Subject: flat hollow-shaft servo motor for our gear units

We supply compact gear units to machine builders, who fit them into rotary tables and robot joints. We need a flat AC servo motor to bolt behind the gear, with a hole right through its shaft for a bundle of hoses and cables 20 mm across. We expect to take 2,000 a year.

It runs from our 200 V three-phase drive, which gives 4.2 A continuously and 18 A at peak. At the shaft we need 406 W, 1.55 N m rated, 6.6 N m peak and 4,800 rpm at most, in workshop air of up to 40 °C. It must report its absolute angle to 17 bits and count turns with the power off. The drive supplies 5 V and a 3.6 V battery line, and reads RS-485. We need no holding brake.

Our gear's seat is fixed: 122 H7 for 9 mm, then 114 H7 for 5 mm, with six M5 screws coming through its floor on a 102 mm circle. The shaft end must be 43 h6, stand 5 mm beyond the motor's front face, and carry four M3 threads and a 3 mm dowel hole on a 36 mm circle.

Please stay within 140 mm across, 120 mm long including the cable entries, and 4 kg. Both cables have 7.5 mm jackets and must leave at the back.

Running loads on the shaft end are 230 N sideways and 130 N along the shaft, for 10,000 hours at 2,500 rpm. At rest it must take 1,200 N sideways, or 3,600 N pushed in. Gear grease reaches the front, dust and splashes the rest: IP54. Our fitters must be able to change a cable or the angle sensor without taking the motor off the gear.

This is a premium product. Accuracy and reliability come before price, but cost still matters.

The designer's answer:

**What the drive and the gear ask for**

406 W at 1.55 N m is 262 rad/s, or 2,500 rpm. I allow 0.24 N m for seals, iron and bearings at that speed, so the air gap must give 1.79 N m from 4.2 A: a torque constant of 0.43 N m/A. The peak asks for less, (6.6 + 0.24) / 18 = 0.38 N m/A.

The front bearing sees more than the shaft end does. The two bearings' middles are 42.7 mm apart, and the side load acts 18.5 mm in front of the first. At 1,200 N the front bearing carries 1,200 × 61.2 / 42.7 = 1,720 N and the rear one 520 N.

**Packing it into 120 mm**

The gear's seat sets the body at 122 mm, with a 126 mm rim above it. Length is the harder limit. The plain layout puts bearings, coil heads and encoder one behind the other. With 2.4 mm of insulation distance at each end, that adds 13 mm and makes 121 mm over the glands, before any wall between them. So both bearings reach into the rings of coil heads and winding board, and the motor is 95.5 mm long, or 107.5 mm over the glands.

An outer rotor would give more torque radius. Its winding would then sit on a sleeve round the shaft, far from the outside air. With the rotor inside, the core lies directly against the housing wall, so I choose that.

The bore is 22 mm, which gives a 20 mm bundle 1 mm all round. It leaves 5.5 mm of steel beside the M3 threads on the 36 mm circle.

**Torque from a 70 mm rotor**

The rotor is 69.6 mm over its magnets and the core is 25 mm long. The rated gap torque needs a shear stress of 1.79 / (2 × 95 cm³) = 9.4 kPa, and the peak 36 kPa, both ordinary for neodymium magnets.

There are twelve slots and ten poles, which cog 60 times a turn. Twelve slots with eight poles would cog 24 times, and harder. The magnets are also crowned to R18. Each tooth carries 32 turns of 0.85 mm wire, four coils in series a phase, 0.35 ohm. Copper loss at rated current is 3 × 4.2² × 0.35 = 19 W cold.

I estimate 0.46 N m/A cold. At 4,800 rpm that gives 0.46 / √3 × 503 = 134 V between lines, which leaves room under 200 V.

At that speed each 10 g magnet pulls outward with about 83 N. Ten of them put 830 / 2π = 132 N into the glass-fibre band, or 26 MPa over 0.2 × 25 mm. The band leaves 0.4 mm of air to the teeth.

**Holding the core in aluminium**

Fifty bonded sheets make the core, which is shrunk 0.1 mm tight into the housing. Aluminium grows more than steel, and 80 K of warming takes about 0.08 mm of that fit. A 4 mm pin, 2.8 mm of it in the wall and 1.2 mm in the core, therefore backs it up. It would carry 6.6 / 0.0533 = 124 N alone.

A folded polyester liner runs through each slot and both moulded end insulators without a joint, and a film wedge shuts the opening. The coil ends are wrapped on 24 pins, and a ring-shaped circuit board joins them in star.

**Where 3,600 N goes**

One bearing must be fixed and the other must float. Fixing the front one would need a retainer screwed down at the bottom of the housing, behind a 70 mm rotor. So the rear bearing is the fixed one: a 6908 in a separate bearing plate, between a shaft shoulder and a circlip inside, and a lip and a retainer outside. This also keeps the encoder's gap steady as the shaft warms. The front 6809 slides, under 110 N from a wave washer.

A push on the shaft reaches the retainer and its six M3 screws, then the six M3 screws that hold the plate to the housing. Each screw takes 600 N, or 119 MPa. The 4 mm retainer sees about 160 MPa at its holes.

In running, the front bearing carries about 330 N sideways and 110 N of preload, an equivalent load of 0.56 × 330 + 2.3 × 110 = 440 N. Its 6.2 kN rating then gives (6,200 / 440)³ = 2,800 million turns, or 18,700 hours at 2,500 rpm. The rear bearing carries 100 N sideways and 240 N along the shaft; with its 13.7 kN rating it lasts longer still.

**Reading the angle round a hole**

The bore takes the place of a sensor on the axis. An optical disc would read well, but it must stay clean behind seals that face grease and dust. I use two magnetic rings on an aluminium hub. A two-pole ring gives the coarse angle. A ring of 32 pole pairs, each read to 4,096 steps, gives 131,072 counts, which is 17 bits. A steel cup keeps the motor's field and the leads away from them. The battery line keeps the turn counter alive.

**Seals and cables**

The front seal has a sprung lip that faces the gear's grease. The rear seal faces dust and has no spring, which saves drag. Each body joint has an O-ring, and the cover screws have sealing washers.

A stock gland of 12 mm hexagon takes only 6 mm of cable, so the two glands are turned from bar for 7.5 mm. The motor cores end in a latched plug on the winding board, reached through a window in the bearing plate. The earth core goes to a lug on that plate, and the encoder cores to a plug on the encoder board. All of them have slack for lifting the cover.

**Processes for 2,000 a year**

- **Housing:** gravity die cast in A356, because the front is thick and takes the M5 threads. Core bore, bearing seat and spigot are turned in one chucking.
- **Rear cover:** pressure die cast in A380, as its walls are only 2 to 3 mm thick.
- **Bearing plate and encoder hub:** turned from 6061 tube.
- **Shaft:** turned from 420 stainless bar, induction hardened for the seal lips, and ground on five seats in one holding.
- **Rotor yoke:** turned from S355 tube, with the magnet pockets milled.
- **Laminations:** 100,000 a year pay for a progressive die.
- **Insulators:** moulded in glass-filled PBT.
- **Retainer and encoder cup:** the first is laser cut, the second drawn from sheet.

**Assembly and service**

Nearly everything enters from the rear. The wound core drops into the warm housing. The rotor, with both bearings and the bearing plate already on it, is lowered between centres so that the magnets can't pull it to the teeth. Hub, encoder board, plugs and cover follow, and then the front seal goes in from the front.

In service, four screws free the cover, one frees the earth lug and both plugs unlatch, with the motor still on the gear. The hub's set screws are reached only once the encoder board is off. The core can't be changed apart from the housing.

**Check against the brief**

- **Diameter, length, mass:** met, at 126 of 140 mm, 107.5 of 120 mm over the glands, and an estimated 3.4 of 4 kg.
- **Gear seat, shaft end, bundle:** met, with pilots of 122 h7 × 9 and 114 h7 × 5 mm, a 43 h6 nose 5 mm proud and a 22 mm bore. A fixed tube to keep the bundle off the turning shaft isn't in the model yet.
- **406 W, 1.55 and 6.6 N m, 4,800 rpm:** peak and speed are met on paper, with 7.5 − 0.24 = 7.3 N m hot and 134 V. Rated torque isn't shown: hot I estimate only 1.59 N m at the shaft against 1.55. If tests find less, the core must grow. Drag and iron add 63 W to the copper's heat, so winding temperature in 40 °C air must be worked out, with the gear as heat sink, and tested.
- **17 bits and turn count:** met on paper by the ring layout and the battery line; noise, accuracy and counting with the power off are to be tested. The cable also carries 5 V and RS-485; I must still ask for your drive's protocol.
- **Loads at rest:** 1,200 N is met, as the front bearing's 1,720 N compares with 5 to 6 kN static. 3,600 N isn't: makers usually allow so light a series a quarter of its static rating in pure thrust, about 2,500 N for a 6908. Unless its maker confirms more, a stronger rear bearing is needed. Screws and retainer must be recalculated with the tightening, and the bearing plate tested.
- **10,000 hours:** met for the bearings; grease and seal lips are to be tested.
- **IP54:** to be tested.
- **Cable and sensor service:** met, though a new sensor's zero must be stored again against the winding.
- **Cost:** not costed.

Some tight places stay open. The M3 threads in the housing's end have 1.0 mm of wall to the core and 1.2 mm to the O-ring groove; M4 would leave 0.5 mm on the core's side. The threads in the shaft's nose have 1.0 mm to its lead-in cone. The strength of these walls is still to be calculated. The core's shrink fit is nearly gone when hot, and then leans on its pin; it needs a sum with tolerances, and a tighter fit if none is left. The motor plug's 20 A rating and body size must be confirmed against its data sheet before ordering.

design.py (build123d, millimetres) builds the pieces and their assembly, and ends with product, the parts list, where each made piece names the folder of its shop programs. Its other words: bodies: what moves as one, the first standing still; joins: how the copies of a body hold; joints: a tree, each at 0 in the pose drawn; cables: drawn only; order: each copy with the way it comes from, and how far; show: about six seconds of the product at work; stands: false if it is held, hung or bolted down; mounted: what a wall, door or bench holds; in_place: wound, tied or threaded where it sits; yearly: how many are made in a year; spec: the ratings, loads, sizes and flows of such a product; drives: what moves each axis; tools: tool points with their payload. Part 1 of 2:

FILE: design.py
"""Flat hollow-shaft AC servo motor, frame size 12: 200 V, 406 W, 17-bit absolute encoder, version without brake.


 Names that begin with Z_ are heights above the shaft's nose; angles count from +x."""
import math

from build123d import *


# ---- Body: housing, bearing plate and rear cover, stacked on two like spigots
LENGTH = 95.5
BODY_D = 122
COVER_H = 30
BAND_H = 15
RIM_D, RIM_H = 126, 6
FLANGE_H = 15  # the rim, and a pilot of 122 h7 under it
PILOT_D, PILOT_H = 114, 5  # front pilot, h7
NOSE_D, NOSE_H = 43, 5  # shaft nose, h6
SPIGOT_D, SPIGOT_H, SPIGOT_PLAY = 118, 5, 0.05
SPIGOT_SWELL = 0.06  # the housing's spigot is turned smaller by what it grows as the stator is shrunk in
SEAM = 0.1  # the rims stay open by this much, so that the screws clamp the spigots' end faces
LEAD_IN, EDGE = 0.5, 0.3  # chamfers of seats, and of edges that a hand meets
O_RING_D, O_RING_CORD = 115, 1.5
O_RING_SQUEEZE, GROOVE_W, GROOVE_AT = 0.15, 2, 2.2  # fitted with silicone grease, so that a hand draws the cover off; the groove's middle above the seam
GROOVE_D = SPIGOT_D - 2 * O_RING_CORD * (1 - O_RING_SQUEEZE)
SEAL_LEAD, SEAL_LEAD_ANGLE = 1.1, 20  # at the mouth of each seal's seat, to ISO 6194
Z_FLANGE = NOSE_H + PILOT_H
Z_RIM = Z_FLANGE + FLANGE_H
Z_COVER = LENGTH - COVER_H
Z_BAND = Z_COVER - BAND_H
Z_HOUSING = Z_BAND + SPIGOT_H
Z_DECK = Z_COVER + SPIGOT_H

# ---- Housing
WALL_DRAFT, HOLLOW_DRAFT = 1, 2
NECK_H = 3  # turned neck between the cast wall and the rim
SCALLOP_D, SCALLOP_CIRCLE, SCALLOP_DEPTH = 9, 132, 4.5
SCALLOPS, SCALLOP_ANGLE = 4, 75
MOUNT_M, MOUNT_CIRCLE, MOUNTS, MOUNT_ANGLE, MOUNT_THREAD, MOUNT_DEPTH = 5, 102, 6, 30, 8, 11  # mounting threads
FRONT_SEAL_OD, SEAL_W, SEAL_DEPTH = 55, 7, 7.3
WEB_D, Z_WEB = 50, 14.5  # the web between seal and wave washer
FRONT_HUB_D, Z_FRONT_HUB = 66, 25.5
Z_FLOOR, FLOOR_D, Z_LEDGE, SHOULDER_D, CAST_FILLET = 12, 91, 18, 101, 1.5  # the cast hollow
RIBS, RIB_W, RIB_H = 6, 5, 5
TIE_CIRCLE, TIES, TIE_ANGLE, TIE_L, TIE_THREAD, TIE_DEPTH = 110, 6, 45, 20, 6.5, 8.5  # M3 screws of the bearing plate
DOWEL_D, DOWEL_SLIP_D, DOWEL_L, DOWEL_IN, DOWEL_ANGLE = 3, 3.1, 8, 5, 315  # clocks the bearing plate
STATOR_PIN_D, STATOR_PIN_L, STATOR_PIN_PLAY, STATOR_PIN_R, STATOR_PIN_ANGLE = 4, 10, 0.1, 53.3, 180  # a round key between the wall and the stack
Z_STATOR_PIN = Z_HOUSING - STATOR_PIN_L - LEAD_IN

# ---- Bearings (bore, outside, width, ball, number of balls), with shields that don't rub
FRONT_BEARING = (45, 58, 7, 3.6, 22)  # 6809-2Z, floats on the wave washer
REAR_BEARING = (40, 62, 12, 6.7, 14)  # 6908-2Z, located both ways
BEARING_FIT = 0.01  # k5 on the shaft; the housings are H7
WAVES, WAVE_OD, WAVE_ID, WAVE_T, WAVE_H, WAVE_FREE = 4, 57.6, 51, 0.6, 3, 4  # 110 N a mm
Z_FRONT_BEARING = Z_WEB + WAVE_H
Z_RETAINER = Z_DECK - 0.8  # the rear bearing's upper face: the retainer and the circlip lie on it
Z_REAR_BEARING = Z_RETAINER - REAR_BEARING[2]
CLIP_T, CLIP_GROOVE_D, CLIP_GROOVE_W = 1.75, 37.5, 1.85  # DIN 471, 40
CLIP_BACK, CLIP_LUG, CLIP_LUG_W, CLIP_GAP, CLIP_HOLE = 4.4, 6, 5, 5.6, 2.5

# ---- Stator (12 slots, a coil of 32 turns on each tooth, in star)
SLOTS = 12
STATOR_D, STATOR_BORE = 105, 70.8
STATOR_FIT = 0.1  # shrunk into the housing (JS6) at 140 C; 80 K of warming takes 0.08 of it
SHEET_T, SHEETS = 0.5, 50
STACK = SHEETS * SHEET_T
Z_STACK = 27
TOOTH_W, TOOTH_END, SLOT_OPEN, SLOT_FILLET = 10, 46.6, 3, 0.5
TIP_BACK = 37  # the flat behind the tips, on both sides of a slot's opening: the tips are 1.6 thick, and 1.9 at their root
CREEPAGE = 2.4  # the least way from a live part to the frame, through air or over a surface
FILM_T, FILM_OPEN = 0.25, 3.2  # one liner lines a slot from end to end, and runs on through both insulators
WEDGE_W, WEDGE_T = 8.4, 0.5  # shuts a slot's opening, and laps the liner's lips
CAP_ID, CAP_T, INSULATOR_DRAFT = 71.6, CREEPAGE, 0.5  # the insulators' end plates
LINER_L = STACK + 2 * CAP_T
CHEEK_T, CHEEK_H, FENCE_T = 1.2, 6.4, 1.1  # an insulator's inner and outer wall, which keep the coils in
FRONT_CAP_OD, CAP_OD, FENCE_H = 99.4, 100.6, 8  # the winding board lies on the rear insulator's fence
PEG_R, PEG_ANGLES, PEG_D, PEG_H, PEG_HOLE = 48, (0, 150, 210), 2, 2.5, 2.1  # locate the insulators on the stack, one way only
PEG_FLOAT = 0.2  # the stack's holes are radial slots, longer by this each way, for the scatter of the mouldings' shrinkage
POST_FROM, POST_SPAN, POST_H = 46.2, 8.8, 5  # a block behind each coil, for its two terminal pins
PIN_R, PIN_SPAN, PIN_D, PIN_IN, PIN_HOLE, PIN_PROUD = 47.7, 5.2, 1, 3.8, 1.4, 0.8  # terminal pins and header pins stand that far out of the board
PIN_HEAD_D, PIN_HEAD_H = 1.6, 0.4  # the terminal pins are moulded in, head down
GUIDE_ANGLES, GUIDE_W, GUIDE_H, GUIDE_PLAY = (15, 135, 285), 3, 3.5, 0.1  # lugs on the fence: they centre and clock the board before it meets the pins
COIL_FROM, COIL_TO, COIL_THIN, COIL_THICK = 37.7, 46.1, 3, 4
WIRE_D, WRAP_H = 0.85, 2  # the winder wraps each end of the wire round its pin
BOARD_T = 1.6
WINDING_BOARD_ID = 72.6
Z_WINDING_BOARD = Z_STACK + STACK + FENCE_H

# ---- Shaft and rotor
BORE_D, BORE_CHAMFER = 22, 0.8
TAIL_D, TAIL_PLAY = 38, 0.03  # the rear end: carries the encoder hub and runs in the rear seal
NOSE_LEAD, NOSE_LEAD_ANGLE, TAIL_LEAD, TAIL_LEAD_ANGLE = 1.7, 30, 1.1, 15  # cones for the seals, which both go on back first
Z_NOSE_END, RAMP = 14.5, 2  # a cone of that length leads the front bearing on to its seat
COLLAR_D = 49
YOKE_BORE, YOKE_FIT, RELIEF_D = 46, 0.05, 45.5
NOSE_CIRCLE, NOSE_HOLES, NOSE_THREAD, NOSE_DEPTH = 36, 4, 6, 8  # M3 threads for the load or a wave generator
NOSE_PIN_D, NOSE_PIN_DEPTH, NOSE_PIN_ANGLE = 3, 5.5, 45  # 3 H7, 5 deep
KEY_W, KEY_L, KEY_IN_SHAFT, KEY_IN_HUB = 5, 16, 3, 2.3  # DIN 6885 A
FLAT_DEPTH, FLAT_W = 0.5, 5  # under the set screws
POLES = 10
MAGNET_W, MAGNET_T, MAGNET_D = 17, 3.8, 69.6
CROWN_R = 18  # a magnet's face: the gap widens toward its edges, which keeps cogging near 1% of the rated torque
BAND_T = 0.2  # leaves 0.4 of air to the stator
YOKE_D, MAGNET_PLAY, GLUE = 66, 0.1, 0.1  # each magnet lies in a pocket of the yoke, between two ribs
STOP_W, STOP_L = 5, 2  # and against a stop at the pocket's rear end
POCKET_FLOOR = MAGNET_D / 2 - MAGNET_T - GLUE
YOKE_L = STACK + STOP_L

# ---- Bearing plate
ROOM_D, Z_CEILING = 102.6, 65  # the room over the winding board: wall and ceiling keep CREEPAGE from the live pins
REAR_HUB_D, LIP_D = 67, 57
RETAINER_ID, RETAINER_OD, RETAINER_T = 55, 78.6, 4
RETAINER_CIRCLE, RETAINER_SCREWS, RETAINER_ANGLE, RETAINER_SCREW_L = 71, 6, 15, 10
RECESS_D, NIP = 79.4, 0.15  # the bearing stands proud of the recess by more than its width strays, so the retainer always clamps it
RECESS_DEPTH = Z_DECK - Z_RETAINER + NIP
WINDOW_R, WINDOW_W, WINDOW_L, WINDOW_FILLET = 46.8, 11.6, 18, 3.5  # for the motor plug, right through
EARTH_R, EARTH_ANGLE, EARTH_TURN, EARTH_SCREW_L, EARTH_THREAD, EARTH_DEPTH = 54, 214, -90, 6, 5.5, 7.5

# ---- Rear cover
COVER_DRAFT, COVER_INNER_DRAFT, COVER_EDGE = 1, 2, 0.5
COVER_WALL, COVER_TOP, COVER_FILLET = 2.5, 3, 1
REAR_SEAL_OD = 50
SEAL_BOSS_D, SEAL_LIP_D, SEAL_LIP_T = 56, 44, 1.5
SCREW_CIRCLE, SCREWS, SCREW_ANGLE = 109, 4, 60
SCREW_L, SCREW_THREAD, SCREW_DEPTH = 30, 9, 11.5
POCKET_W, POCKET_DEPTH, POCKET_DRAFT, POCKET_MOUTH = 11, 3, 6, 1.2
POST_W, PAD_W, PAD_H = 8, 15, 2.5  # under each pocket
COVER_RIB_W, COVER_RIB_H = 2, 2
SEALING_WASHER_D, SEALING_WASHER_T = 10, 0.8
GLAND_CIRCLE, MOTOR_GLAND_ANGLE, ENCODER_GLAND_ANGLE = 102, 105, 75
SPOT_D, SPOT_DEPTH = 14, 0.3
GLAND_AF, GLAND_D, GLAND_TURN = 12, 13.1, 10  # a stock gland of this hexagon takes 6 mm of cable at most, so these are turned from bar
GLAND_HEX_H, GLAND_NUT_H, GLAND_CONE_H, GLAND_TOP_D, GLAND_H = 2, 9.2, 2.5, 10.8, 12.3
GLAND_SPARE = 0.6  # under the tightened nut: travel left for a thin cable, or rubber that has set
GLAND_M, GLAND_PITCH, GLAND_CORE, GLAND_THREAD, GLAND_BOSS_D = 11, 0.75, 10.2, 6, 15.5  # into the cover
GLAND_BORE, GLAND_RELIEF_D, GLAND_RELIEF_W = 7.8, 10, 1.2
NECK_M, NECK_PITCH, NECK_RELIEF_D, NECK_TOP, NUT_THREAD = 10, 0.5, 9.3, 6.6, 5.4  # for the nut
NUT_LIP_D, NUT_LIP_T, NUT_MOUTH = 8.2, 1.1, 0.7  # the lip parts the bush under it from the collar in the nut's mouth
BUSH_D, BUSH_L = 9.5, 4.4  # shut in by neck, nut and lip and shortened by 1, the bush bites 0.3 into the jacket
NUT_AT = GLAND_HEX_H + GLAND_SPARE
COLLAR_AT = NUT_AT + GLAND_NUT_H - NUT_MOUTH
CABLE_D = 7.5
JACKET_IN = 10.5  # the jackets end this far under the glands' seats
LABEL_L, LABEL_W, LABEL_T, LABEL_AT = 31, 18, 0.1, (2, -41.5)
Z_POCKET = LENGTH - POCKET_DEPTH
Z_GLAND = LENGTH - SPOT_DEPTH

# ---- Encoder
SHIELD_ID, SHIELD_T, SHIELD_H, SHIELD_BEND, SHIELD_HOLE = 80, 0.8, 8, 1.5, 58
Z_SHIELD = Z_RETAINER + RETAINER_T
Z_HUB = 77
HUB_H, HUB_FLANGE_T, HUB_STEP_H = 9, 1.5, 1
COARSE_RING = (48, 59, 1.5)  # two poles: bore, outside, thickness
FINE_RING = (64, 73, 2.5)  # 32 pole pairs, each read to 12 bits: 17 bits a turn
RING_PLAY = 0.2  # for the glue; opposite sensors cancel what the rings run out
SET_SCREW_L, SET_SCREW_AT, SET_SCREW_ANGLES = 5, 6.2, (0, 90)
STANDOFF_H, STANDOFF_AF, STANDOFF_STUD, STANDOFF_THREAD, STANDOFF_R, STANDOFF_ANGLES = 13, 5.5, 6, 6, 45.5, (340, 90, 220)
ENCODER_BOARD_ID, ENCODER_BOARD_OD, BOARD_HOLE, BOARD_SCREW_L = 50, 99, 3.2, 6
BAY_R, BAY_FROM, BAY_TO, BAY_FILLET, EAR_W = 39.5, 20, 208, 2, 9  # the board is cut back for the leads' loops, but for an ear between the glands
Z_ENCODER_BOARD = Z_DECK + STANDOFF_H

# ---- Connectors
MOTOR_PLUG_R, MOTOR_PLUG_ANGLE = 46.3, 195  # a quarter turn from its gland, so that the cores make a loop
MOTOR_PITCH, MOTOR_ROWS, MOTOR_PIN, MOTOR_PIN_HOLE = 4.2, 5.5, 1.1, 1.6  # Molex Mini-Fit, 2 x 2; its solder pins stand in rows 5.5 apart
MOTOR_POLES = ((1, 1), (1, -1), (-1, -1))  # U, V and W, outward and along; the fourth place is empty
MOTOR_PLUG_W, MOTOR_HEADER_H, MOTOR_PLUG_H, SILO_W, SILO_L, SILO_KEY = 9.6, 12.8, 22.8, 3.6, 9.6, 0.9
ENCODER_PLUG_R, ENCODER_PLUG_ANGLE, ENCODER_PINS, ENCODER_PITCH = 41.5, 300, 7, 1.25  # JST GH
SOCKET_W, SOCKET_BACK, SOCKET_FRONT, SOCKET_H, SOCKET_WALL = 12, 1.6, 2.45, 4.25, 0.6
ENCODER_PLUG_W, ENCODER_PLUG_H, ENCODER_PLUG_END = 9.4, 2.3, 5
BARB = 0.5
POWER_CORE_D, SIGNAL_CORE_D, SLEEVE_D = 2.3, 0.9, 3.2
LUG_D, LUG_T, LUG_BARREL_D, LUG_BARREL_AT, LUG_L = 8, 0.75, 3.3, 6.2, 11
LOCK_WASHER_D, LOCK_WASHER_T, LOCK_WASHER_B = 7.6, 0.9, 1.5

# ---- Metric screws: pitch, tap drill, clearance hole; heads: diameter, height, key
THREADS = {3: (0.5, 2.5, 3.4), 4: (0.7, 3.3, 4.5), 5: (0.8, 4.2, 5.5)}
CAP_HEADS = {3: (5.5, 3, 2.5)}
BUTTON_HEADS = {3: (5.7, 1.65, 2), 4: (7.6, 2.2, 2.5)}

UP, DOWN = (Align.CENTER, Align.CENTER, Align.MIN), (Align.CENTER, Align.CENTER, Align.MAX)


def polar(radius, angle):
    return radius * math.cos(math.radians(angle)), radius * math.sin(math.radians(angle))


def lean(height, angle):
    """How far a drafted wall moves over a height."""
    return height * math.tan(math.radians(angle))


def half_section(*corners):
    """A sketch to revolve about z. A corner is (diameter, z), with a chamfer as a third size, or a radius as a negative one."""
    with BuildSketch() as sketch:
        Polygon(*[(d / 2, z) for d, z, *_ in corners], align=None)
        for d, z, size in (corner for corner in corners if len(corner) == 3):
            vertex = sketch.vertices().sort_by_distance((d / 2, z, 0))[0]
            chamfer(vertex, size) if size > 0 else fillet(vertex, -size)
    return Plane.XZ * sketch.sketch


def ring_section(bore, outside, height, edge=0):
    corners = [(bore, 0), (outside, 0), (outside, height), (bore, height)]
    return half_section(*[(*corner, edge) if edge else corner for corner in corners])


def blind_thread(m, thread, depth):
    """A tapped hole down from z = 0: the thread at its major diameter, the drill's hole and its point beyond."""
    drill = THREADS[m][1]
    with BuildPart(mode=Mode.PRIVATE) as hole:
        revolve(half_section((0, 0), (0, -depth - lean(drill / 2, 20)), (drill, -depth), (drill, -thread), (m, -thread), (m, 0)), Axis.Z)
    return hole.part


def seal_mouth(d):
    return d + 2 * lean(SEAL_LEAD, SEAL_LEAD_ANGLE)


def spigot_corners(z, swell=0):
    """The outline of a body spigot that stands on the seam at z, with its O-ring groove, from the rim inward."""
    d, low, high = SPIGOT_D - SPIGOT_PLAY - swell, z + GROOVE_AT - GROOVE_W / 2, z + GROOVE_AT + GROOVE_W / 2
    return [(BODY_D, z - SEAM), (d, z - SEAM), (d, low), (GROOVE_D, low), (GROOVE_D, high), (d, high), (d, z + SPIGOT_H, LEAD_IN)]


# ======== Housing


def housing_wall_d(z):
    return BODY_D + 2 * lean(Z_BAND - SEAM - z, WALL_DRAFT)


def housing_hollow():
    """The ribbed trough round the front bearing's hub, which stays as cast."""
    top = Z_STACK + 2
    with BuildPart(mode=Mode.PRIVATE) as hollow:
        revolve(half_section(
            (FRONT_HUB_D - 2 * lean(top - Z_FRONT_HUB, HOLLOW_DRAFT), top),
            (FRONT_HUB_D + 2 * lean(Z_FRONT_HUB - Z_FLOOR, HOLLOW_DRAFT), Z_FLOOR, -CAST_FILLET),
            (FLOOR_D, Z_FLOOR, -CAST_FILLET),
            (FLOOR_D + 2 * lean(Z_LEDGE - Z_FLOOR, HOLLOW_DRAFT), Z_LEDGE, -CAST_FILLET),
            (SHOULDER_D - 2 * lean(Z_STACK - Z_LEDGE, HOLLOW_DRAFT), Z_LEDGE, -CAST_FILLET),
            (SHOULDER_D + 2 * lean(top - Z_STACK, HOLLOW_DRAFT), top)), Axis.Z)
        with BuildSketch(Plane.XY.offset(Z_FLOOR)):
            with PolarLocations((FRONT_HUB_D + FLOOR_D) / 4, RIBS):
                Rectangle((FLOOR_D - FRONT_HUB_D) / 2 + RIB_W, RIB_W)
        extrude(amount=RIB_H, taper=2 * HOLLOW_DRAFT, mode=Mode.SUBTRACT)
    return hollow.part


def make_housing():
    z_neck, z_seal = Z_RIM + NECK_H, NOSE_H + SEAL_DEPTH
    with BuildPart() as housing:
        revolve(half_section(
            (FRONT_SEAL_OD, NOSE_H + SEAL_LEAD), (seal_mouth(FRONT_SEAL_OD), NOSE_H), (PILOT_D, NOSE_H, LEAD_IN), (PILOT_D, Z_FLANGE), (BODY_D, Z_FLANGE, LEAD_IN),
            (BODY_D, Z_RIM - RIM_H), (RIM_D, Z_RIM - RIM_H, EDGE), (RIM_D, Z_RIM, EDGE),
            (BODY_D, Z_RIM), (BODY_D, z_neck), (housing_wall_d(z_neck), z_neck),
            *spigot_corners(Z_BAND, SPIGOT_SWELL),
            (STATOR_D, Z_HOUSING, LEAD_IN), (STATOR_D, Z_STACK), (FLOOR_D, Z_STACK), (FLOOR_D, Z_FRONT_HUB),
            (FRONT_BEARING[1], Z_FRONT_HUB, LEAD_IN), (FRONT_BEARING[1], Z_WEB),
            (WEB_D, Z_WEB), (WEB_D, z_seal), (FRONT_SEAL_OD, z_seal)), Axis.Z)
        add(housing_hollow(), mode=Mode.SUBTRACT)
        with Locations((0, 0, Z_RIM - SCALLOP_DEPTH)), PolarLocations(SCALLOP_CIRCLE / 2, SCALLOPS, SCALLOP_ANGLE):
            Cylinder(SCALLOP_D / 2, SCALLOP_DEPTH, align=UP, mode=Mode.SUBTRACT)
        tie_hole, mount_hole = blind_thread(3, TIE_THREAD, TIE_DEPTH), blind_thread(MOUNT_M, MOUNT_THREAD, MOUNT_DEPTH)
        with Locations((0, 0, Z_HOUSING)):
            with PolarLocations(TIE_CIRCLE / 2, TIES, TIE_ANGLE):
                add(tie_hole, mode=Mode.SUBTRACT)
            with Locations(polar(TIE_CIRCLE / 2, DOWEL_ANGLE)):
                Cylinder(DOWEL_D / 2, DOWEL_IN + LEAD_IN, align=DOWN, mode=Mode.SUBTRACT)
        with Locations(Location((0, 0, NOSE_H), (180, 0, 0))), PolarLocations(MOUNT_CIRCLE / 2, MOUNTS, MOUNT_ANGLE):
            add(mount_hole, mode=Mode.SUBTRACT)
        with Locations((*polar(STATOR_PIN_R, STATOR_PIN_ANGLE), Z_STATOR_PIN)):
            Cylinder(STATOR_PIN_D / 2, Z_HOUSING - Z_STATOR_PIN, align=UP, mode=Mode.SUBTRACT)
    return housing.part


# ======== Bearing plate: its origin is on the lower seam


def make_bearing_plate():
    deck, ceiling, seat = Z_DECK - Z_BAND, Z_CEILING - Z_BAND, Z_REAR_BEARING - Z_BAND
    screw_hole, earth_hole = blind_thread(4, SCREW_THREAD, SCREW_DEPTH), blind_thread(4, EARTH_THREAD, EARTH_DEPTH)
    with BuildPart() as plate:
        revolve(half_section(
            (SPIGOT_D, 0, LEAD_IN), (BODY_D, 0), *spigot_corners(BAND_H),
            (RECESS_D, deck), (RECESS_D, deck - RECESS_DEPTH), (REAR_BEARING[1], deck - RECESS_DEPTH, LEAD_IN), (REAR_BEARING[1], seat),
            (LIP_D, seat), (LIP_D, SPIGOT_H),
            (REAR_HUB_D, SPIGOT_H), (REAR_HUB_D, ceiling), (ROOM_D, ceiling), (ROOM_D, SPIGOT_H), (SPIGOT_D, SPIGOT_H)), Axis.Z)
        with BuildSketch(Plane.XY.offset(deck)):
            with PolarLocations(WINDOW_R, 1, MOTOR_PLUG_ANGLE):
                RectangleRounded(WINDOW_W, WINDOW_L, WINDOW_FILLET)
        extrude(amount=-deck, mode=Mode.SUBTRACT)
        with Locations((0, 0, deck)):
            with PolarLocations(TIE_CIRCLE / 2, TIES, TIE_ANGLE):
                Hole(THREADS[3][2] / 2)
            with PolarLocations(SCREW_CIRCLE / 2, SCREWS, SCREW_ANGLE):
                add(screw_hole, mode=Mode.SUBTRACT)
            with PolarLocations(RETAINER_CIRCLE / 2, RETAINER_SCREWS, RETAINER_ANGLE):
                Hole(3 / 2)
            with Locations(*[polar(STANDOFF_R, angle) for angle in STANDOFF_ANGLES]):
                Hole(3 / 2)
            with Locations(polar(EARTH_R, EARTH_ANGLE)):
                add(earth_hole, mode=Mode.SUBTRACT)
        with Locations((*polar(TIE_CIRCLE / 2, DOWEL_ANGLE), SPIGOT_H)):
            Cylinder(DOWEL_SLIP_D / 2, DOWEL_L - DOWEL_IN + 1, align=UP, mode=Mode.SUBTRACT)
    return plate.part


def make_bearing_retainer():
    with BuildPart() as retainer:
        with BuildSketch():
            Circle(RETAINER_OD / 2)
            Circle(RETAINER_ID / 2, mode=Mode.SUBTRACT)
            with PolarLocations(RETAINER_CIRCLE / 2, RETAINER_SCREWS):
                Circle(THREADS[3][2] / 2, mode=Mode.SUBTRACT)
        extrude(amount=RETAINER_T)
    return retainer.part


# ======== Rear cover: its origin is on the upper seam


def to_the_rim(width, radius):
    """A U-shaped outline round a place on the x axis, open toward the rim."""
    with BuildSketch(mode=Mode.PRIVATE) as outline:
        with Locations((radius + BODY_D / 8, 0)):
            SlotCenterToCenter(BODY_D / 4, width)
    return outline.sketch


def cover_hollow(stock=0):
    """The room inside the cover, which stays as cast, with its posts, pads, bosses and ribs; stock is left on the posts' ends."""
    ceiling, boss_end = COVER_H - COVER_TOP, COVER_H - SEAL_DEPTH - SEAL_LIP_T
    mouth = BODY_D - 2 * COVER_WALL
    with BuildPart(mode=Mode.PRIVATE) as hollow:
        revolve(half_section(
            (0, -stock), (mouth + 2 * lean(stock, COVER_INNER_DRAFT), -stock),
            (mouth - 2 * lean(ceiling, COVER_INNER_DRAFT), ceiling),
            (SEAL_BOSS_D + 2 * lean(ceiling - boss_end, POCKET_DRAFT), ceiling),
            (SEAL_BOSS_D, boss_end), (0, boss_end)), Axis.Z)
        for width, foot, draft in ((POST_W, SPIGOT_H - stock, COVER_INNER_DRAFT), (PAD_W, ceiling - PAD_H, POCKET_DRAFT)):
            with BuildSketch(Plane.XY.offset(ceiling)):
                with PolarLocations(0, SCREWS, SCREW_ANGLE):
                    add(to_the_rim(width + 2 * lean(ceiling - max(foot, SPIGOT_H), draft), SCREW_CIRCLE / 2))
            extrude(amount=ceiling - foot, dir=(0, 0, -1), taper=draft, mode=Mode.SUBTRACT)
        for angle in (MOTOR_GLAND_ANGLE, ENCODER_GLAND_ANGLE):
            with BuildSketch(Plane.XY.offset(ceiling)):
                with PolarLocations(0, 1, angle):
                    add(to_the_rim(GLAND_BOSS_D, GLAND_CIRCLE / 2))
            extrude(amount=GLAND_THREAD + SPOT_DEPTH - COVER_TOP, dir=(0, 0, -1), taper=POCKET_DRAFT, mode=Mode.SUBTRACT)
        with BuildSketch(Plane.XY.offset(ceiling)):
            with PolarLocations((SEAL_BOSS_D + SCREW_CIRCLE) / 4, SCREWS, SCREW_ANGLE):
                Rectangle((SCREW_CIRCLE - SEAL_BOSS_D) / 2 + COVER_RIB_W, COVER_RIB_W + 2 * lean(COVER_RIB_H, POCKET_DRAFT))
        extrude(amount=COVER_RIB_H, dir=(0, 0, -1), taper=POCKET_DRAFT, mode=Mode.SUBTRACT)
        fillet(hollow.faces().group_by(Axis.Z)[-1].edges(), COVER_FILLET)
    return hollow.part


def cover_outside(stock=0):
    """The cover's outer body, which stays as cast, with its four screw pockets; stock is left on the rim."""
    floor = COVER_H - POCKET_DEPTH
    with BuildPart(mode=Mode.PRIVATE) as outside:
        revolve(half_section(
            (0, -stock), (BODY_D + 2 * lean(stock, COVER_DRAFT), -stock),
            (BODY_D - 2 * lean(COVER_H, COVER_DRAFT), COVER_H, -COVER_EDGE), (0, COVER_H)), Axis.Z)
        with BuildSketch(mode=Mode.PRIVATE) as pocket:  # its mouth flares into the rim
            add(to_the_rim(POCKET_W, SCREW_CIRCLE / 2))
            with Locations((BODY_D / 2 - COVER_EDGE, 0)):
                Rectangle(BODY_D / 2, POCKET_W + 4 * POCKET_MOUTH, align=(Align.MIN, Align.CENTER))
            fillet(pocket.vertices().sort_by_distance((SCREW_CIRCLE / 2 + POCKET_W, 0, 0))[:2], POCKET_MOUTH)
        with BuildSketch(Plane.XY.offset(floor)):
            with PolarLocations(0, SCREWS, SCREW_ANGLE):
                add(pocket.sketch)
        extrude(amount=POCKET_DEPTH + 1, taper=-POCKET_DRAFT, mode=Mode.SUBTRACT)
    return outside.part


def make_rear_cover():
    seat = COVER_H - SEAL_DEPTH
    with BuildPart() as cover:
        add(cover_outside())
        add(cover_hollow(), mode=Mode.SUBTRACT)
        revolve(half_section((0, 0), (SPIGOT_D + 2 * LEAD_IN, 0), (SPIGOT_D, LEAD_IN), (SPIGOT_D, SPIGOT_H), (0, SPIGOT_H)), Axis.Z, mode=Mode.SUBTRACT)
        revolve(half_section(
            (0, SPIGOT_H), (SEAL_LIP_D, SPIGOT_H), (SEAL_LIP_D, seat), (REAR_SEAL_OD, seat),
            (REAR_SEAL_OD, COVER_H - SEAL_LEAD), (seal_mouth(REAR_SEAL_OD), COVER_H), (0, COVER_H)), Axis.Z, mode=Mode.SUBTRACT)
        with Locations((0, 0, COVER_H)):
            with PolarLocations(SCREW_CIRCLE / 2, SCREWS, SCREW_ANGLE):
                Hole(THREADS[4][2] / 2)
            with Locations(polar(GLAND_CIRCLE / 2, MOTOR_GLAND_ANGLE), polar(GLAND_CIRCLE / 2, ENCODER_GLAND_ANGLE)):
                CounterBoreHole(GLAND_M / 2, SPOT_D / 2, SPOT_DEPTH)
    return cover.part


# ======== Stator


def slot_corners(inset=0, opening=SLOT_OPEN):
    """The corners of a slot that lies along +x, drawn in by inset: from one lip, along tooth and bottom, round to the other lip."""
    cos, sin = polar(1, 180 / SLOTS)
    back, flank, end = TIP_BACK + inset, TOOTH_W / 2 + inset, TOOTH_END - inset
    side = [(back, -opening / 2), (back, (flank - back * sin) / cos), (end * cos + flank * sin, flank * cos - end * sin)]
    return [*side, (end / cos, 0), *[(x, -y) for x, y in side[::-1]]]


def round_corners(outline, corners, radius):
    fillet([outline.vertices().sort_by_distance((x, y, 0))[0] for x, y in corners], radius)


def slot():
    """A slot's outline, with its opening into the bore."""
    corners, mouth = slot_corners(), STATOR_BORE / 2 - 1
    with BuildSketch(mode=Mode.PRIVATE) as outline:
        Polygon((mouth, -SLOT_OPEN / 2), *corners, (mouth, SLOT_OPEN / 2), align=None)
        round_corners(outline, corners[1:-1], SLOT_FILLET)
    return outline.sketch


def make_lamination():
    with BuildPart() as lamination:
        with BuildSketch():
            Circle((STATOR_D + STATOR_FIT) / 2)
            Circle(STATOR_BORE / 2, mode=Mode.SUBTRACT)
            with PolarLocations(0, SLOTS, 180 / SLOTS):
                add(slot(), mode=Mode.SUBTRACT)
            for angle in PEG_ANGLES:
                with PolarLocations(PEG_R, 1, angle):
                    SlotCenterToCenter(2 * PEG_FLOAT, PEG_HOLE, mode=Mode.SUBTRACT)
            with Locations(polar(STATOR_PIN_R, STATOR_PIN_ANGLE)):
                Circle((STATOR_PIN_D + STATOR_PIN_PLAY) / 2, mode=Mode.SUBTRACT)
        extrude(amount=SHEET_T)
    return lamination.part


def make_slot_liner():
    """Folded film, in the slot on +x."""
    outer, inner = slot_corners(0, FILM_OPEN), slot_corners(FILM_T, FILM_OPEN)
    with BuildPart() as liner:
        with BuildSketch() as section:
            Polygon(*outer, *inner[::-1], align=None)
            round_corners(section, inner[1:-1], SLOT_FILLET - FILM_T)
            round_corners(section, outer[1:-1], SLOT_FILLET)
        extrude(amount=LINER_L)
    return liner.part


def make_slot_wedge():
    """It lies flat, with its length along x; its corners are cut off to lead it in."""
    with BuildPart() as wedge:
        with BuildSketch() as outline:
            Rectangle(LINER_L, WEDGE_W)
            chamfer(outline.vertices(), LEAD_IN)
        extrude(amount=WEDGE_T)
    return wedge.part


def wall_section(bore, thickness, height):
    """A drafted ring wall that stands on an insulator's end plate."""
    outside, draft = bore + 2 * thickness, 2 * lean(height - CAP_T, INSULATOR_DRAFT)
    return half_section((bore, CAP_T), (outside, CAP_T), (outside - draft, height), (bore + draft, height))


def end_cap(outside, fence_h):
    """What both insulators have: a plate that lies on the stack's end face, z = 0, with its slots, cheeks, fence and pegs."""
    with BuildPart(mode=Mode.PRIVATE) as cap:
        revolve(ring_section(CAP_ID, outside, CAP_T), Axis.Z)
        revolve(wall_section(CAP_ID, CHEEK_T, CHEEK_H), Axis.Z)
        revolve(wall_section(outside - 2 * FENCE_T, FENCE_T, fence_h), Axis.Z)
        with BuildSketch():
            with PolarLocations(0, SLOTS, 180 / SLOTS):
                add(slot())
        extrude(amount=CAP_T, mode=Mode.SUBTRACT)
        with BuildSketch(Plane.XY.offset(CAP_T)):  # the needle's way through the cheeks
            with PolarLocations(CAP_ID / 2, SLOTS, 180 / SLOTS):
                Rectangle(4 * CHEEK_T, SLOT_OPEN)
        extrude(amount=CHEEK_H, taper=-4 * INSULATOR_DRAFT, mode=Mode.SUBTRACT)
        with Locations(*[polar(PEG_R, angle) for angle in PEG_ANGLES]):
            Cylinder(PEG_D / 2, PEG_H, align=DOWN)
        chamfer(cap.edges().group_by(Axis.Z)[0], EDGE)
    return cap.part


def make_front_insulator():
    with BuildPart() as insulator:
        add(end_cap(FRONT_CAP_OD, CHEEK_H))
    return insulator.part


def insulator_body():
    """The rear insulator as its mould forms it: an end cap with a post behind each coil, and the lugs for the winding board."""
    fence, guide_t = CAP_OD / 2 - FENCE_T / 2, FENCE_T - 3 * lean(FENCE_H - CAP_T, INSULATOR_DRAFT)
    with BuildPart(mode=Mode.PRIVATE) as insulator:
        add(end_cap(CAP_OD, FENCE_H))
        with BuildSketch(Plane.XY.offset(CAP_T)):
            with PolarLocations(POST_FROM, SLOTS):
                Rectangle(fence - POST_FROM, POST_SPAN, align=(Align.MIN, Align.CENTER))
        extrude(amount=POST_H - CAP_T, taper=INSULATOR_DRAFT)
        with BuildSketch(Plane.XY.offset(FENCE_H)):
            for angle in GUIDE_ANGLES:
                with PolarLocations(fence, 1, angle):
                    Rectangle(guide_t, GUIDE_W)
        extrude(amount=GUIDE_H, taper=INSULATOR_DRAFT)
    return insulator.part


def pin_places():
    """The terminal pins' places in the rear insulator: two for each coil in turn."""
    return [Rotation(0, 0, 360 * k / SLOTS) * Pos(PIN_R, side * PIN_SPAN / 2, POST_H - PIN_IN) for k in range(SLOTS) for side in (-1, 1)]


def make_insulator():
    pin = make_terminal_pin()
    with BuildPart() as insulator:
        add(insulator_body())
        with Locations(*pin_places()):
            add(pin, mode=Mode.SUBTRACT)
    return insulator.part


def make_terminal_pin():
    with BuildPart() as pin:
        Cylinder(PIN_HEAD_D / 2, PIN_HEAD_H, align=UP)
        Cylinder(PIN_D / 2, PIN_IN + FENCE_H - POST_H + BOARD_T + PIN_PROUD, align=UP)
        chamfer(pin.edges().group_by(Axis.Z)[-1], EDGE)
    return pin.part


def make_coil():
    """32 turns round the tooth on +x, drawn as one body, with both ends wrapped round their pins; its origin is the stack's middle."""
    width, post = TOOTH_W + 2 * FILM_T, STACK / 2 + POST_H
    with BuildPart() as coil:
        for radius, build in ((COIL_FROM, COIL_THIN), (COIL_TO, COIL_THICK)):
            with BuildSketch(Plane.YZ.offset(radius)):
                RectangleRounded(width + 2 * build, LINER_L + 2 * build, build)
        loft(ruled=True)
        with BuildSketch(Plane.YZ.offset(COIL_FROM)):
            Rectangle(width, LINER_L)
        extrude(amount=COIL_TO - COIL_FROM, mode=Mode.SUBTRACT)
        with BuildSketch(Plane.YZ.offset(COIL_TO)):
            with Locations((0, post + WIRE_D)), GridLocations(PIN_SPAN, 0, 2, 1):
                Circle(WIRE_D / 2)
        extrude(amount=WIRE_D)
        with Locations((PIN_R, 0, post)), GridLocations(0, PIN_SPAN, 1, 2):
            Cylinder(PIN_D / 2 + WIRE_D, WRAP_H, align=UP)
            Cylinder(PIN_D / 2, WRAP_H, align=UP, mode=Mode.SUBTRACT)
    return coil.part


def header_pins():
    """Where the motor header's solder pins stand, about its middle."""
    return [(out * MOTOR_PITCH / 2, along * MOTOR_ROWS / 2) for out, along in MOTOR_POLES]


def make_winding_board():
    with BuildPart() as board:
        with BuildSketch():
            Circle(CAP_OD / 2)
            Circle(WINDING_BOARD_ID / 2, mode=Mode.SUBTRACT)
            with PolarLocations(PIN_R, SLOTS), GridLocations(0, PIN_SPAN, 1, 2):
                Circle(PIN_HOLE / 2, mode=Mode.SUBTRACT)
            with PolarLocations(MOTOR_PLUG_R, 1, MOTOR_PLUG_ANGLE), Locations(*header_pins()):
                Circle(MOTOR_PIN_HOLE / 2, mode=Mode.SUBTRACT)
            for angle in GUIDE_ANGLES:  # a notch for each of the fence's lugs
                with PolarLocations(CAP_OD / 2, 1, angle):
                    RectangleRounded(2 * (FENCE_T + LEAD_IN), GUIDE_W + 2 * GUIDE_PLAY, LEAD_IN, mode=Mode.SUBTRACT)
        extrude(amount=BOARD_T)
    return board.part


# ======== Shaft and rotor


def shaft_steps():
    """The shaft's lands from the nose to the rear end: diameter, from, to."""
    z_collar = Z_FRONT_BEARING + FRONT_BEARING[2]
    return {
        "nose": (NOSE_D, 0, Z_NOSE_END),
        "front seat": (FRONT_BEARING[0] + BEARING_FIT, Z_NOSE_END + RAMP, z_collar),
        "collar": (COLLAR_D, z_collar, Z_STACK),
        "yoke seat": (YOKE_BORE + YOKE_FIT, Z_STACK, Z_STACK + YOKE_L),
        "relief": (RELIEF_D, Z_STACK + YOKE_L, Z_REAR_BEARING),
        "rear seat": (REAR_BEARING[0] + BEARING_FIT, Z_REAR_BEARING, Z_HUB),
        "tail": (TAIL_D - TAIL_PLAY, Z_HUB, LENGTH),
    }


def make_hollow_shaft():
    nose, front, collar, yoke, relief, rear, tail = shaft_steps().values()
    nose_hole = blind_thread(3, NOSE_THREAD, NOSE_DEPTH)
    with BuildPart() as shaft:
        revolve(half_section(
            (BORE_D, 0, BORE_CHAMFER), (nose[0] - 2 * lean(NOSE_LEAD, NOSE_LEAD_ANGLE), 0), (nose[0], NOSE_LEAD), (nose[0], nose[2]), (front[0], front[1]), (front[0], front[2]),
            (collar[0], collar[1]), (collar[0], collar[2]), (yoke[0], yoke[1]), (yoke[0], yoke[2]), (relief[0], relief[1] + 1),
            (relief[0], relief[2]), (rear[0], rear[1]),
            (rear[0], Z_RETAINER), (CLIP_GROOVE_D, Z_RETAINER), (CLIP_GROOVE_D, Z_RETAINER + CLIP_GROOVE_W), (rear[0], Z_RETAINER + CLIP_GROOVE_W),
            (rear[0], rear[2], EDGE), (tail[0], tail[1]), (tail[0], LENGTH - TAIL_LEAD), (tail[0] - 2 * lean(TAIL_LEAD, TAIL_LEAD_ANGLE), LENGTH),
            (BORE_D, LENGTH, BORE_CHAMFER)), Axis.Z)
        with BuildSketch(Plane.YZ.offset(YOKE_BORE / 2 - KEY_IN_SHAFT)):
            with Locations((0, Z_STACK + STACK / 2)):
                SlotOverall(KEY_L, KEY_W, rotation=90)
        extrude(amount=KEY_W, mode=Mode.SUBTRACT)
        for angle in SET_SCREW_ANGLES:
            with Locations((0, 0, Z_HUB + SET_SCREW_AT)), PolarLocations(TAIL_D / 2, 1, angle):
                Box(2 * FLAT_DEPTH, TAIL_D, FLAT_W, mode=Mode.SUBTRACT)
        with Locations(Rotation(180, 0, 0)), PolarLocations(NOSE_CIRCLE / 2, NOSE_HOLES):
            add(nose_hole, mode=Mode.SUBTRACT)
        with Locations(polar(NOSE_CIRCLE / 2, NOSE_PIN_ANGLE)):
            Cylinder(NOSE_PIN_D / 2, NOSE_PIN_DEPTH, align=UP, mode=Mode.SUBTRACT)
    return shaft.part


def make_rotor_yoke():
    with BuildPart() as yoke:
        revolve(half_section((YOKE_BORE, 0, LEAD_IN), (YOKE_D, 0), (YOKE_D, YOKE_L), (YOKE_BORE, YOKE_L, LEAD_IN)), Axis.Z)
        with BuildSketch(*[Plane(origin=(*polar(POCKET_FLOOR, a), 0), x_dir=(0, 0, 1), z_dir=(*polar(1, a), 0)) for a in range(0, 360, 360 // POLES)]):
            Rectangle(YOKE_L, MAGNET_W + MAGNET_PLAY, align=(Align.MIN, Align.CENTER))
            with Locations((STACK, 0)):
                Rectangle(STOP_L, STOP_W, align=(Align.MIN, Align.CENTER), mode=Mode.SUBTRACT)
        extrude(amount=MAGNET_T, mode=Mode.SUBTRACT)
        Box(YOKE_BORE / 2 + KEY_IN_HUB, KEY_W, YOKE_L, align=(Align.MIN, Align.CENTER, Align.MIN), mode=Mode.SUBTRACT)
    return yoke.part


def make_magnet():
    """Loaf-shaped, for a sine wave of voltage; its origin is on the rotor's axis."""
    with BuildPart() as magnet:
        with BuildSketch():
            with Locations((MAGNET_D / 2 - CROWN_R, 0)):
                Circle(CROWN_R)
            with Locations((MAGNET_D / 2 - MAGNET_T, 0)):
                Rectangle(MAGNET_W, MAGNET_W, align=(Align.MIN, Align.CENTER), mode=Mode.INTERSECT)
        extrude(amount=STACK)
    return magnet.part


def make_magnet_band():
    """Wound taut, it runs straight from crown to crown."""
    with BuildPart() as band:
        for radius, mode in ((CROWN_R + BAND_T, Mode.ADD), (CROWN_R + 0.02, Mode.SUBTRACT)):
            with BuildSketch():
                RegularPolygon(MAGNET_D / 2 - CROWN_R, POLES)
                offset(amount=radius)
            extrude(amount=STACK, mode=mode)
    return band.part


# ======== Encoder


def make_encoder_shield():
    """A steel cup that keeps the motor's field and the leads away from the code rings."""
    outside = SHIELD_ID + 2 * SHIELD_T
    with BuildPart() as shield:
        revolve(half_section(
            (SHIELD_HOLE, 0), (outside, 0, -SHIELD_BEND - SHIELD_T), (outside, SHIELD_H),
            (SHIELD_ID, SHIELD_H), (SHIELD_ID, SHIELD_T, -SHIELD_BEND), (SHIELD_HOLE, SHIELD_T)), Axis.Z)
        with Locations((0, 0, SHIELD_T)), PolarLocations(RETAINER_CIRCLE / 2, RETAINER_SCREWS):
            Hole(THREADS[3][2] / 2)
    return shield.part


def make_encoder_hub():
    step = HUB_FLANGE_T + HUB_STEP_H
    fine, coarse = FINE_RING[0] - RING_PLAY, COARSE_RING[0] - RING_PLAY
    with BuildPart() as hub:
        revolve(half_section(
            (TAIL_D, 0, EDGE), (FINE_RING[1], 0, EDGE), (FINE_RING[1], HUB_FLANGE_T), (fine, HUB_FLANGE_T), (fine, step, EDGE),
            (coarse, step), (coarse, HUB_H, EDGE), (TAIL_D, HUB_H, EDGE)), Axis.Z)
        for angle in SET_SCREW_ANGLES:
            with Locations(Plane(origin=(0, 0, SET_SCREW_AT), z_dir=(*polar(1, angle), 0))):
                Cylinder(3 / 2, COARSE_RING[0], align=UP, mode=Mode.SUBTRACT)
    return hub.part


def make_code_ring(size):
    with BuildPart() as ring:
        revolve(ring_section(*size, edge=0.2), Axis.Z)
    return ring.part


def make_coarse_ring():
    return make_code_ring(COARSE_RING)


def make_fine_ring():
    return make_code_ring(FINE_RING)


def make_encoder_board():
    bay = [polar(ENCODER_BOARD_OD, BAY_FROM + (BAY_TO - BAY_FROM) * k / 3) for k in range(4)]
    with BuildPart() as board:
        with BuildSketch() as outline:
            Circle(ENCODER_BOARD_OD / 2)
            Polygon((0, 0), *bay, align=None, mode=Mode.SUBTRACT)
            Circle(BAY_R)
            with PolarLocations(0, 1, STANDOFF_ANGLES[1]):
                Rectangle(ENCODER_BOARD_OD / 2, EAR_W, align=(Align.MIN, Align.CENTER))
            fillet([v for v in outline.vertices() if abs(v.Y) > 1], BAY_FILLET)
            Circle(ENCODER_BOARD_ID / 2, mode=Mode.SUBTRACT)
            with Locations(*[polar(STANDOFF_R, angle) for angle in STANDOFF_ANGLES]):
                Circle(BOARD_HOLE / 2, mode=Mode.SUBTRACT)
        extrude(amount=BOARD_T)
    return board.part


# ======== Cable glands


def gland_bar(foot, top):
    with BuildPart(mode=Mode.PRIVATE) as bar:
        with BuildSketch(Plane.XY.offset(foot)):
            RegularPolygon(GLAND_AF / 2, 6, major_radius=False)
        extrude(amount=top - foot)
    return bar.part


def make_gland_body():
    """Threaded at both ends; its origin is on the face that seats on the cover."""
    neck = GLAND_HEX_H + GLAND_RELIEF_W
    with BuildPart() as body:
        revolve(half_section(
            (GLAND_BORE, -GLAND_THREAD, EDGE), (GLAND_M, -GLAND_THREAD, LEAD_IN), (GLAND_M, -GLAND_RELIEF_W), (GLAND_RELIEF_D, -GLAND_RELIEF_W), (GLAND_RELIEF_D, 0),
            (GLAND_D, 0), (GLAND_D, GLAND_HEX_H), (NECK_RELIEF_D, GLAND_HEX_H), (NECK_RELIEF_D, neck), (NECK_M, neck),
            (NECK_M, NECK_TOP, EDGE), (GLAND_BORE, NECK_TOP)), Axis.Z)
        add(gland_bar(-GLAND_THREAD, NECK_TOP), mode=Mode.INTERSECT)
    return body.part


def make_gland_nut():
    """Its lip presses the bush down on the body's neck."""
    mouth = GLAND_NUT_H - NUT_MOUTH
    with BuildPart() as nut:
        revolve(half_section(
            (NECK_M, 0), (GLAND_D, 0, LEAD_IN), (GLAND_D, GLAND_NUT_H - GLAND_CONE_H), (GLAND_TOP_D, GLAND_NUT_H), (BUSH_D, GLAND_NUT_H), (BUSH_D, mouth),
            (NUT_LIP_D, mouth), (NUT_LIP_D, mouth - NUT_LIP_T), (BUSH_D, mouth - NUT_LIP_T), (BUSH_D, NUT_THREAD), (NECK_M, NUT_THREAD)), Axis.Z)
        add(gland_bar(0, GLAND_NUT_H), mode=Mode.INTERSECT)
    return nut.part


def make_gland_bush():
    """At its free length."""
    with BuildPart() as bush:
        revolve(ring_section(CABLE_D, BUSH_D, BUSH_L), Axis.Z)
    return bush.part

def make_gland_collar():
    """In the nut's mouth: it keeps a bent cable off the brass."""
    with BuildPart() as collar:
        revolve(ring_section(CABLE_D, BUSH_D, GLAND_H - COLLAR_AT), Axis.Z)
    return collar.part


# ======== Bought parts


def bearing_ring(size, outer):
    bore, outside, width, ball, _ = size
    pitch = (bore + outside) / 2
    with BuildPart() as ring:
        revolve(ring_section(pitch + 0.6 * ball, outside, width, EDGE) if outer else ring_section(bore, pitch - 0.6 * ball, width, EDGE), Axis.Z)
        with Locations((0, 0, width / 2)):
            Torus(pitch / 2, 0.51 * ball, mode=Mode.SUBTRACT)  # the raceway
        if outer:  # its two shields
            for z in (0.06 * width, 0.88 * width):
                with BuildSketch(Plane.XY.offset(z)):
                    Circle(pitch / 2 + 0.4 * ball)
                    Circle(pitch / 2 - 0.27 * ball, mode=Mode.SUBTRACT)
                extrude(amount=0.06 * width)
    return ring.part


def bearing_balls(size):
    bore, outside, width, ball, count = size
    pitch = (bore + outside) / 2
    with BuildPart() as balls:
        with BuildSketch(Plane.XY.offset(width / 2 - 0.1 * ball)):  # the cage
            Circle(pitch / 2 + 0.18 * ball)
            Circle(pitch / 2 - 0.18 * ball, mode=Mode.SUBTRACT)
        extrude(amount=0.2 * ball)
        with Locations((0, 0, width / 2)), PolarLocations(pitch / 2, count, 180 / count):
            Sphere(ball / 2)
    return balls.part


def make_front_outer_ring():
    return bearing_ring(FRONT_BEARING, True)


def make_front_inner_ring():
    return bearing_ring(FRONT_BEARING, False)


def make_front_balls():
    return bearing_balls(FRONT_BEARING)


def make_rear_outer_ring():
    return bearing_ring(REAR_BEARING, True)


def make_rear_inner_ring():
    return bearing_ring(REAR_BEARING, False)


def make_rear_balls():
    return bearing_balls(REAR_BEARING)


def make_wave_washer():
    """At its working height."""
    wave = (WAVE_H - WAVE_T) / 2
    rims = [Edge.make_spline([(*polar(d / 2, a), wave + wave * math.cos(math.radians(WAVES * a))) for a in range(0, 360, 10)], periodic=True) for d in (WAVE_ID, WAVE_OD)]
    with BuildPart() as washer:
        extrude(Face.make_surface_from_curves(*rims), amount=WAVE_T, dir=(0, 0, 1))
    return washer.part


def make_circlip():
    inner, across = CLIP_GROOVE_D / 2, (CLIP_GAP + CLIP_LUG_W) / 2
    down = math.sqrt((inner + CLIP_LUG - CLIP_HOLE) ** 2 - across**2)
    with BuildPart() as clip:
        with BuildSketch() as flat:
            with Locations((0, 0.2 * CLIP_BACK)):
                Circle(inner + 0.8 * CLIP_BACK)  # off centre: the ring thins toward its lugs
            with Locations((-across, -0.6 * inner), (across, -0.6 * inner)):
                Rectangle(CLIP_LUG_W, inner + CLIP_LUG, align=(Align.CENTER, Align.MAX))
            Circle(inner + CLIP_LUG, mode=Mode.INTERSECT)
            Circle(inner, mode=Mode.SUBTRACT)
            Rectangle(CLIP_GAP, inner + 2 * CLIP_LUG, align=(Align.CENTER, Align.MAX), mode=Mode.SUBTRACT)
            fillet(flat.vertices(), 0.15 * CLIP_BACK)
            with Locations((-across, -down), (across, -down)):
                Circle(CLIP_HOLE / 2, mode=Mode.SUBTRACT)
        extrude(amount=CLIP_T)
    return clip.part


def lip_seal(shaft, outside, sprung):
    """A single-lip shaft seal, with its back on z = 0 and its ribbed groove above. From the back, a cone leads the shaft into the lip."""
    room = outside - shaft
    case = [(0.3, 0), (0.94, 0), (1, 0.12), (1, 0.97), (0.96, 1), (0.72, 1), (0.68, 0.95), (0.68, 0.25)]
    lip = [(0.42, 0.25), (0.34, 0.5), (0.45, 0.65), (0.45, 0.93), (0.38, 0.97), (0.08, 0.97), (0, 0.8), (0, 0.76)]
    with BuildPart() as seal:
        revolve(half_section(*[(shaft + a * room, b * SEAL_W) for a, b in case + lip]), Axis.Z)
        with Locations((0, 0, 0.2 * SEAL_W)), PolarLocations((shaft + 0.7 * room) / 2, 12, 25):
            Box(0.12 * room, 0.45 * room, 0.6 * SEAL_W, align=UP)
        if sprung:
            with Locations((0, 0, 0.75 * SEAL_W)):
                Torus((shaft + 0.42 * room) / 2, 0.06 * SEAL_W)
    return seal.part


def make_front_seal():
    """Its spring faces out, toward the grease of the gear that the motor drives."""
    return lip_seal(NOSE_D, FRONT_SEAL_OD, sprung=True)


def make_rear_seal():
    """Its lip faces out, against dust and spray; it has no spring, and drags little."""
    return lip_seal(TAIL_D - TAIL_PLAY, REAR_SEAL_OD, sprung=False)


def make_o_ring():
    """At its free size."""
    with BuildPart() as ring:
        Torus((O_RING_D + O_RING_CORD) / 2, O_RING_CORD / 2)
    return ring.part


def make_key():
    with BuildPart() as key:
        with BuildSketch():
            SlotOverall(KEY_L, KEY_W)
        extrude(amount=KEY_W)
        chamfer(key.faces().filter_by(Axis.Z).edges(), EDGE)
    return key.part


def parallel_pin(d, length):
    with BuildPart() as pin:
        Cylinder(d / 2, length, align=UP)
        chamfer(pin.edges().filter_by(GeomType.CIRCLE), 0.1 * d)
    return pin.part


def make_dowel():
    return parallel_pin(DOWEL_D, DOWEL_L)


def make_stator_pin():
    return parallel_pin(STATOR_PIN_D, STATOR_PIN_L)


def socket_screw(m, length, button=False):
    """ISO 4762, or ISO 7380 with a button head."""
    d, h, key = (BUTTON_HEADS if button else CAP_HEADS)[m]
    with BuildPart() as screw:
        revolve(half_section((0, -length), (m, -length, 0.12 * m), (m, 0), (0, 0)), Axis.Z)
        if button:
            with BuildSketch(Plane.XZ):
                with BuildLine():
                    Polyline((0.23 * d, h), (0, h), (0, 0), (d / 2, 0), (d / 2, 0.15 * h))
                    RadiusArc((0.23 * d, h), (d / 2, 0.15 * h), 0.55 * d)
                make_face()
            revolve(axis=Axis.Z)
        else:
            revolve(half_section((0, 0), (d, 0), (d, h, 0.08 * m), (0, h)), Axis.Z)
        with BuildSketch(Plane.XY.offset(h)):
            RegularPolygon(key / 2, 6, major_radius=False)
        extrude(amount=-0.58 * h, mode=Mode.SUBTRACT)
    return screw.part


def make_plate_screw():
    return socket_screw(3, TIE_L)


def make_retainer_screw():
    return socket_screw(3, RETAINER_SCREW_L, button=True)


def make_board_screw():
    return socket_screw(3, BOARD_SCREW_L, button=True)


def make_earth_screw():
    return socket_screw(4, EARTH_SCREW_L, button=True)


def make_cover_screw():
    return socket_screw(4, SCREW_L, button=True)


def make_set_screw():
    with BuildPart() as screw:
        revolve(half_section((0, -SET_SCREW_L), (3, -SET_SCREW_L, 0.36), (3, 0), (0, 0)), Axis.Z)
        with BuildSketch():
            RegularPolygon(1.5 / 2, 6, major_radius=False)
        extrude(amount=-2, mode=Mode.SUBTRACT)
    return screw.part


def make_sealing_washer():
    with BuildPart() as washer:
        revolve(half_section((4.1, 0), (SEALING_WASHER_D, 0), (SEALING_WASHER_D, SEALING_WASHER_T, 0.2), (4.1, SEALING_WASHER_T)), Axis.Z)
    return washer.part


def make_lock_washer():
    with BuildPart() as washer:
        revolve(ring_section(LOCK_WASHER_D - 2 * LOCK_WASHER_B, LOCK_WASHER_D, LOCK_WASHER_T), Axis.Z)
        with Locations(Location((LOCK_WASHER_D / 2, 0, LOCK_WASHER_T / 2), (30, 0, 0))):  # the slanting split
            Box(LOCK_WASHER_D / 2, EDGE, 4 * LOCK_WASHER_T, mode=Mode.SUBTRACT)
    return washer.part


def make_earth_lug():
    with BuildPart() as lug:
        with BuildSketch():
            Circle(LUG_D / 2)
            Rectangle(LUG_BARREL_AT + LUG_T, 0.85 * LUG_BARREL_D, align=(Align.MIN, Align.CENTER))
            Circle(4.3 / 2, mode=Mode.SUBTRACT)
        extrude(amount=LUG_T)
        with BuildSketch(Plane.YZ.offset(LUG_BARREL_AT)):
            with Locations((0, LUG_BARREL_D / 2 + 0.05)):
                Circle(LUG_BARREL_D / 2)
                Circle(LUG_BARREL_D / 2 - LUG_T, mode=Mode.SUBTRACT)
        extrude(amount=LUG_L - LUG_BARREL_AT)
    return lug.part


def make_standoff():
    with BuildPart() as standoff:
        revolve(ring_section(3, 1.18 * STANDOFF_AF, STANDOFF_H, EDGE), Axis.Z)
        with BuildSketch():
            RegularPolygon(STANDOFF_AF / 2, 6, major_radius=False, rotation=30)
        extrude(amount=STANDOFF_H, mode=Mode.INTERSECT)
        revolve(half_section((0, -STANDOFF_STUD), (3, -STANDOFF_STUD, EDGE), (3, 0), (4, 0), (4, STANDOFF_H - STANDOFF_THREAD), (0, STANDOFF_H - STANDOFF_THREAD)), Axis.Z)
    return standoff.part


def make_label():
    with BuildPart() as label:
        with BuildSketch():
            RectangleRounded(LABEL_L, LABEL_W, 1)
        extrude(amount=LABEL_T)
    return label.part


def silos(width):
    """The plug's four silos; two have their corners cut off, which keys it."""
    with BuildSketch(mode=Mode.PRIVATE) as outline:
        with GridLocations(MOTOR_PITCH, MOTOR_PITCH, 2, 2):
            Rectangle(width, width)
        chamfer([v for v in outline.vertices() if v.X * v.Y > 0 and abs(v.Y) > MOTOR_PITCH / 2], SILO_KEY)
    return outline.sketch


def motor_contacts():
    return [(out * MOTOR_PITCH / 2, along * MOTOR_PITCH / 2) for out, along in MOTOR_POLES]


def make_motor_header():
    """Its origin is on the board, in its middle; the catch is at +y."""
    wall, floor, catch = MOTOR_PLUG_W / 2, MOTOR_HEADER_H - SILO_L, MOTOR_HEADER_H - 3
    with BuildPart() as header:
        Box(MOTOR_PLUG_W, MOTOR_PLUG_W, MOTOR_HEADER_H, align=UP)
        with BuildSketch(Plane.XY.offset(floor)):
            add(silos(SILO_W + 0.1))
        extrude(amount=SILO_L, mode=Mode.SUBTRACT)
        with BuildSketch(Plane.YZ):
            Polygon((wall, catch), (wall + BARB, catch), (wall, catch + 2), align=None)
        extrude(amount=MOTOR_PLUG_W / 4, both=True)
        with Locations((0, 0, floor)), Locations(*motor_contacts()):
            Box(MOTOR_PIN, MOTOR_PIN, SILO_L - 2, align=UP)
        with Locations(*header_pins()):
            Cylinder(MOTOR_PIN / 2, BOARD_T + PIN_PROUD, align=DOWN)
    return header.part


def make_motor_plug():
    wall, arm, hook, top = MOTOR_PLUG_W / 2, MOTOR_PLUG_W / 2 + 0.05 + BARB, MOTOR_HEADER_H - 3.05, MOTOR_PLUG_H - 2
    with BuildPart() as plug:
        with Locations((0, 0, MOTOR_HEADER_H)):
            Box(MOTOR_PLUG_W, MOTOR_PLUG_W, MOTOR_PLUG_H - MOTOR_HEADER_H, align=UP)
        with BuildSketch(Plane.XY.offset(MOTOR_HEADER_H)):
            add(silos(SILO_W))
        extrude(amount=0.1 - SILO_L)
        with BuildSketch(Plane.YZ):  # the latch
            Polygon((wall, top - 1), (arm, top - 1), (arm, hook), (arm - BARB, hook), (arm, hook - 1.5), (arm + 0.8, hook - 1.5), (arm + 0.8, top), (wall, top), align=None)
        extrude(amount=MOTOR_PLUG_W / 4, both=True)
        with Locations(*motor_contacts()):
            Box(MOTOR_PIN, MOTOR_PIN, MOTOR_HEADER_H, align=UP, mode=Mode.SUBTRACT)
        with Locations((0, 0, MOTOR_PLUG_H)), GridLocations(MOTOR_PITCH, MOTOR_PITCH, 2, 2):
            Box(SILO_W, SILO_W, 2, align=DOWN, mode=Mode.SUBTRACT)
    return plug.part


def make_encoder_socket():
    """Its origin is on the board; its mouth is at +x."""
    with BuildPart() as socket:
        with BuildSketch(Plane.XZ):
            Polygon((-SOCKET_BACK, 0), (SOCKET_FRONT, 0), (SOCKET_FRONT, SOCKET_H - BARB), (SOCKET_FRONT - 1.5, SOCKET_H),
                    (SOCKET_FRONT - 1.5, SOCKET_H - BARB), (-SOCKET_BACK, SOCKET_H - BARB), align=None)
        extrude(amount=SOCKET_W / 2, both=True)
        with Locations((SOCKET_WALL - SOCKET_BACK, 0, SOCKET_WALL)):
            Box(SOCKET_W, ENCODER_PLUG_W + 0.05, ENCODER_PLUG_H + 0.05, align=(Align.MIN, Align.CENTER, Align.MIN), mode=Mode.SUBTRACT)
    return socket.part
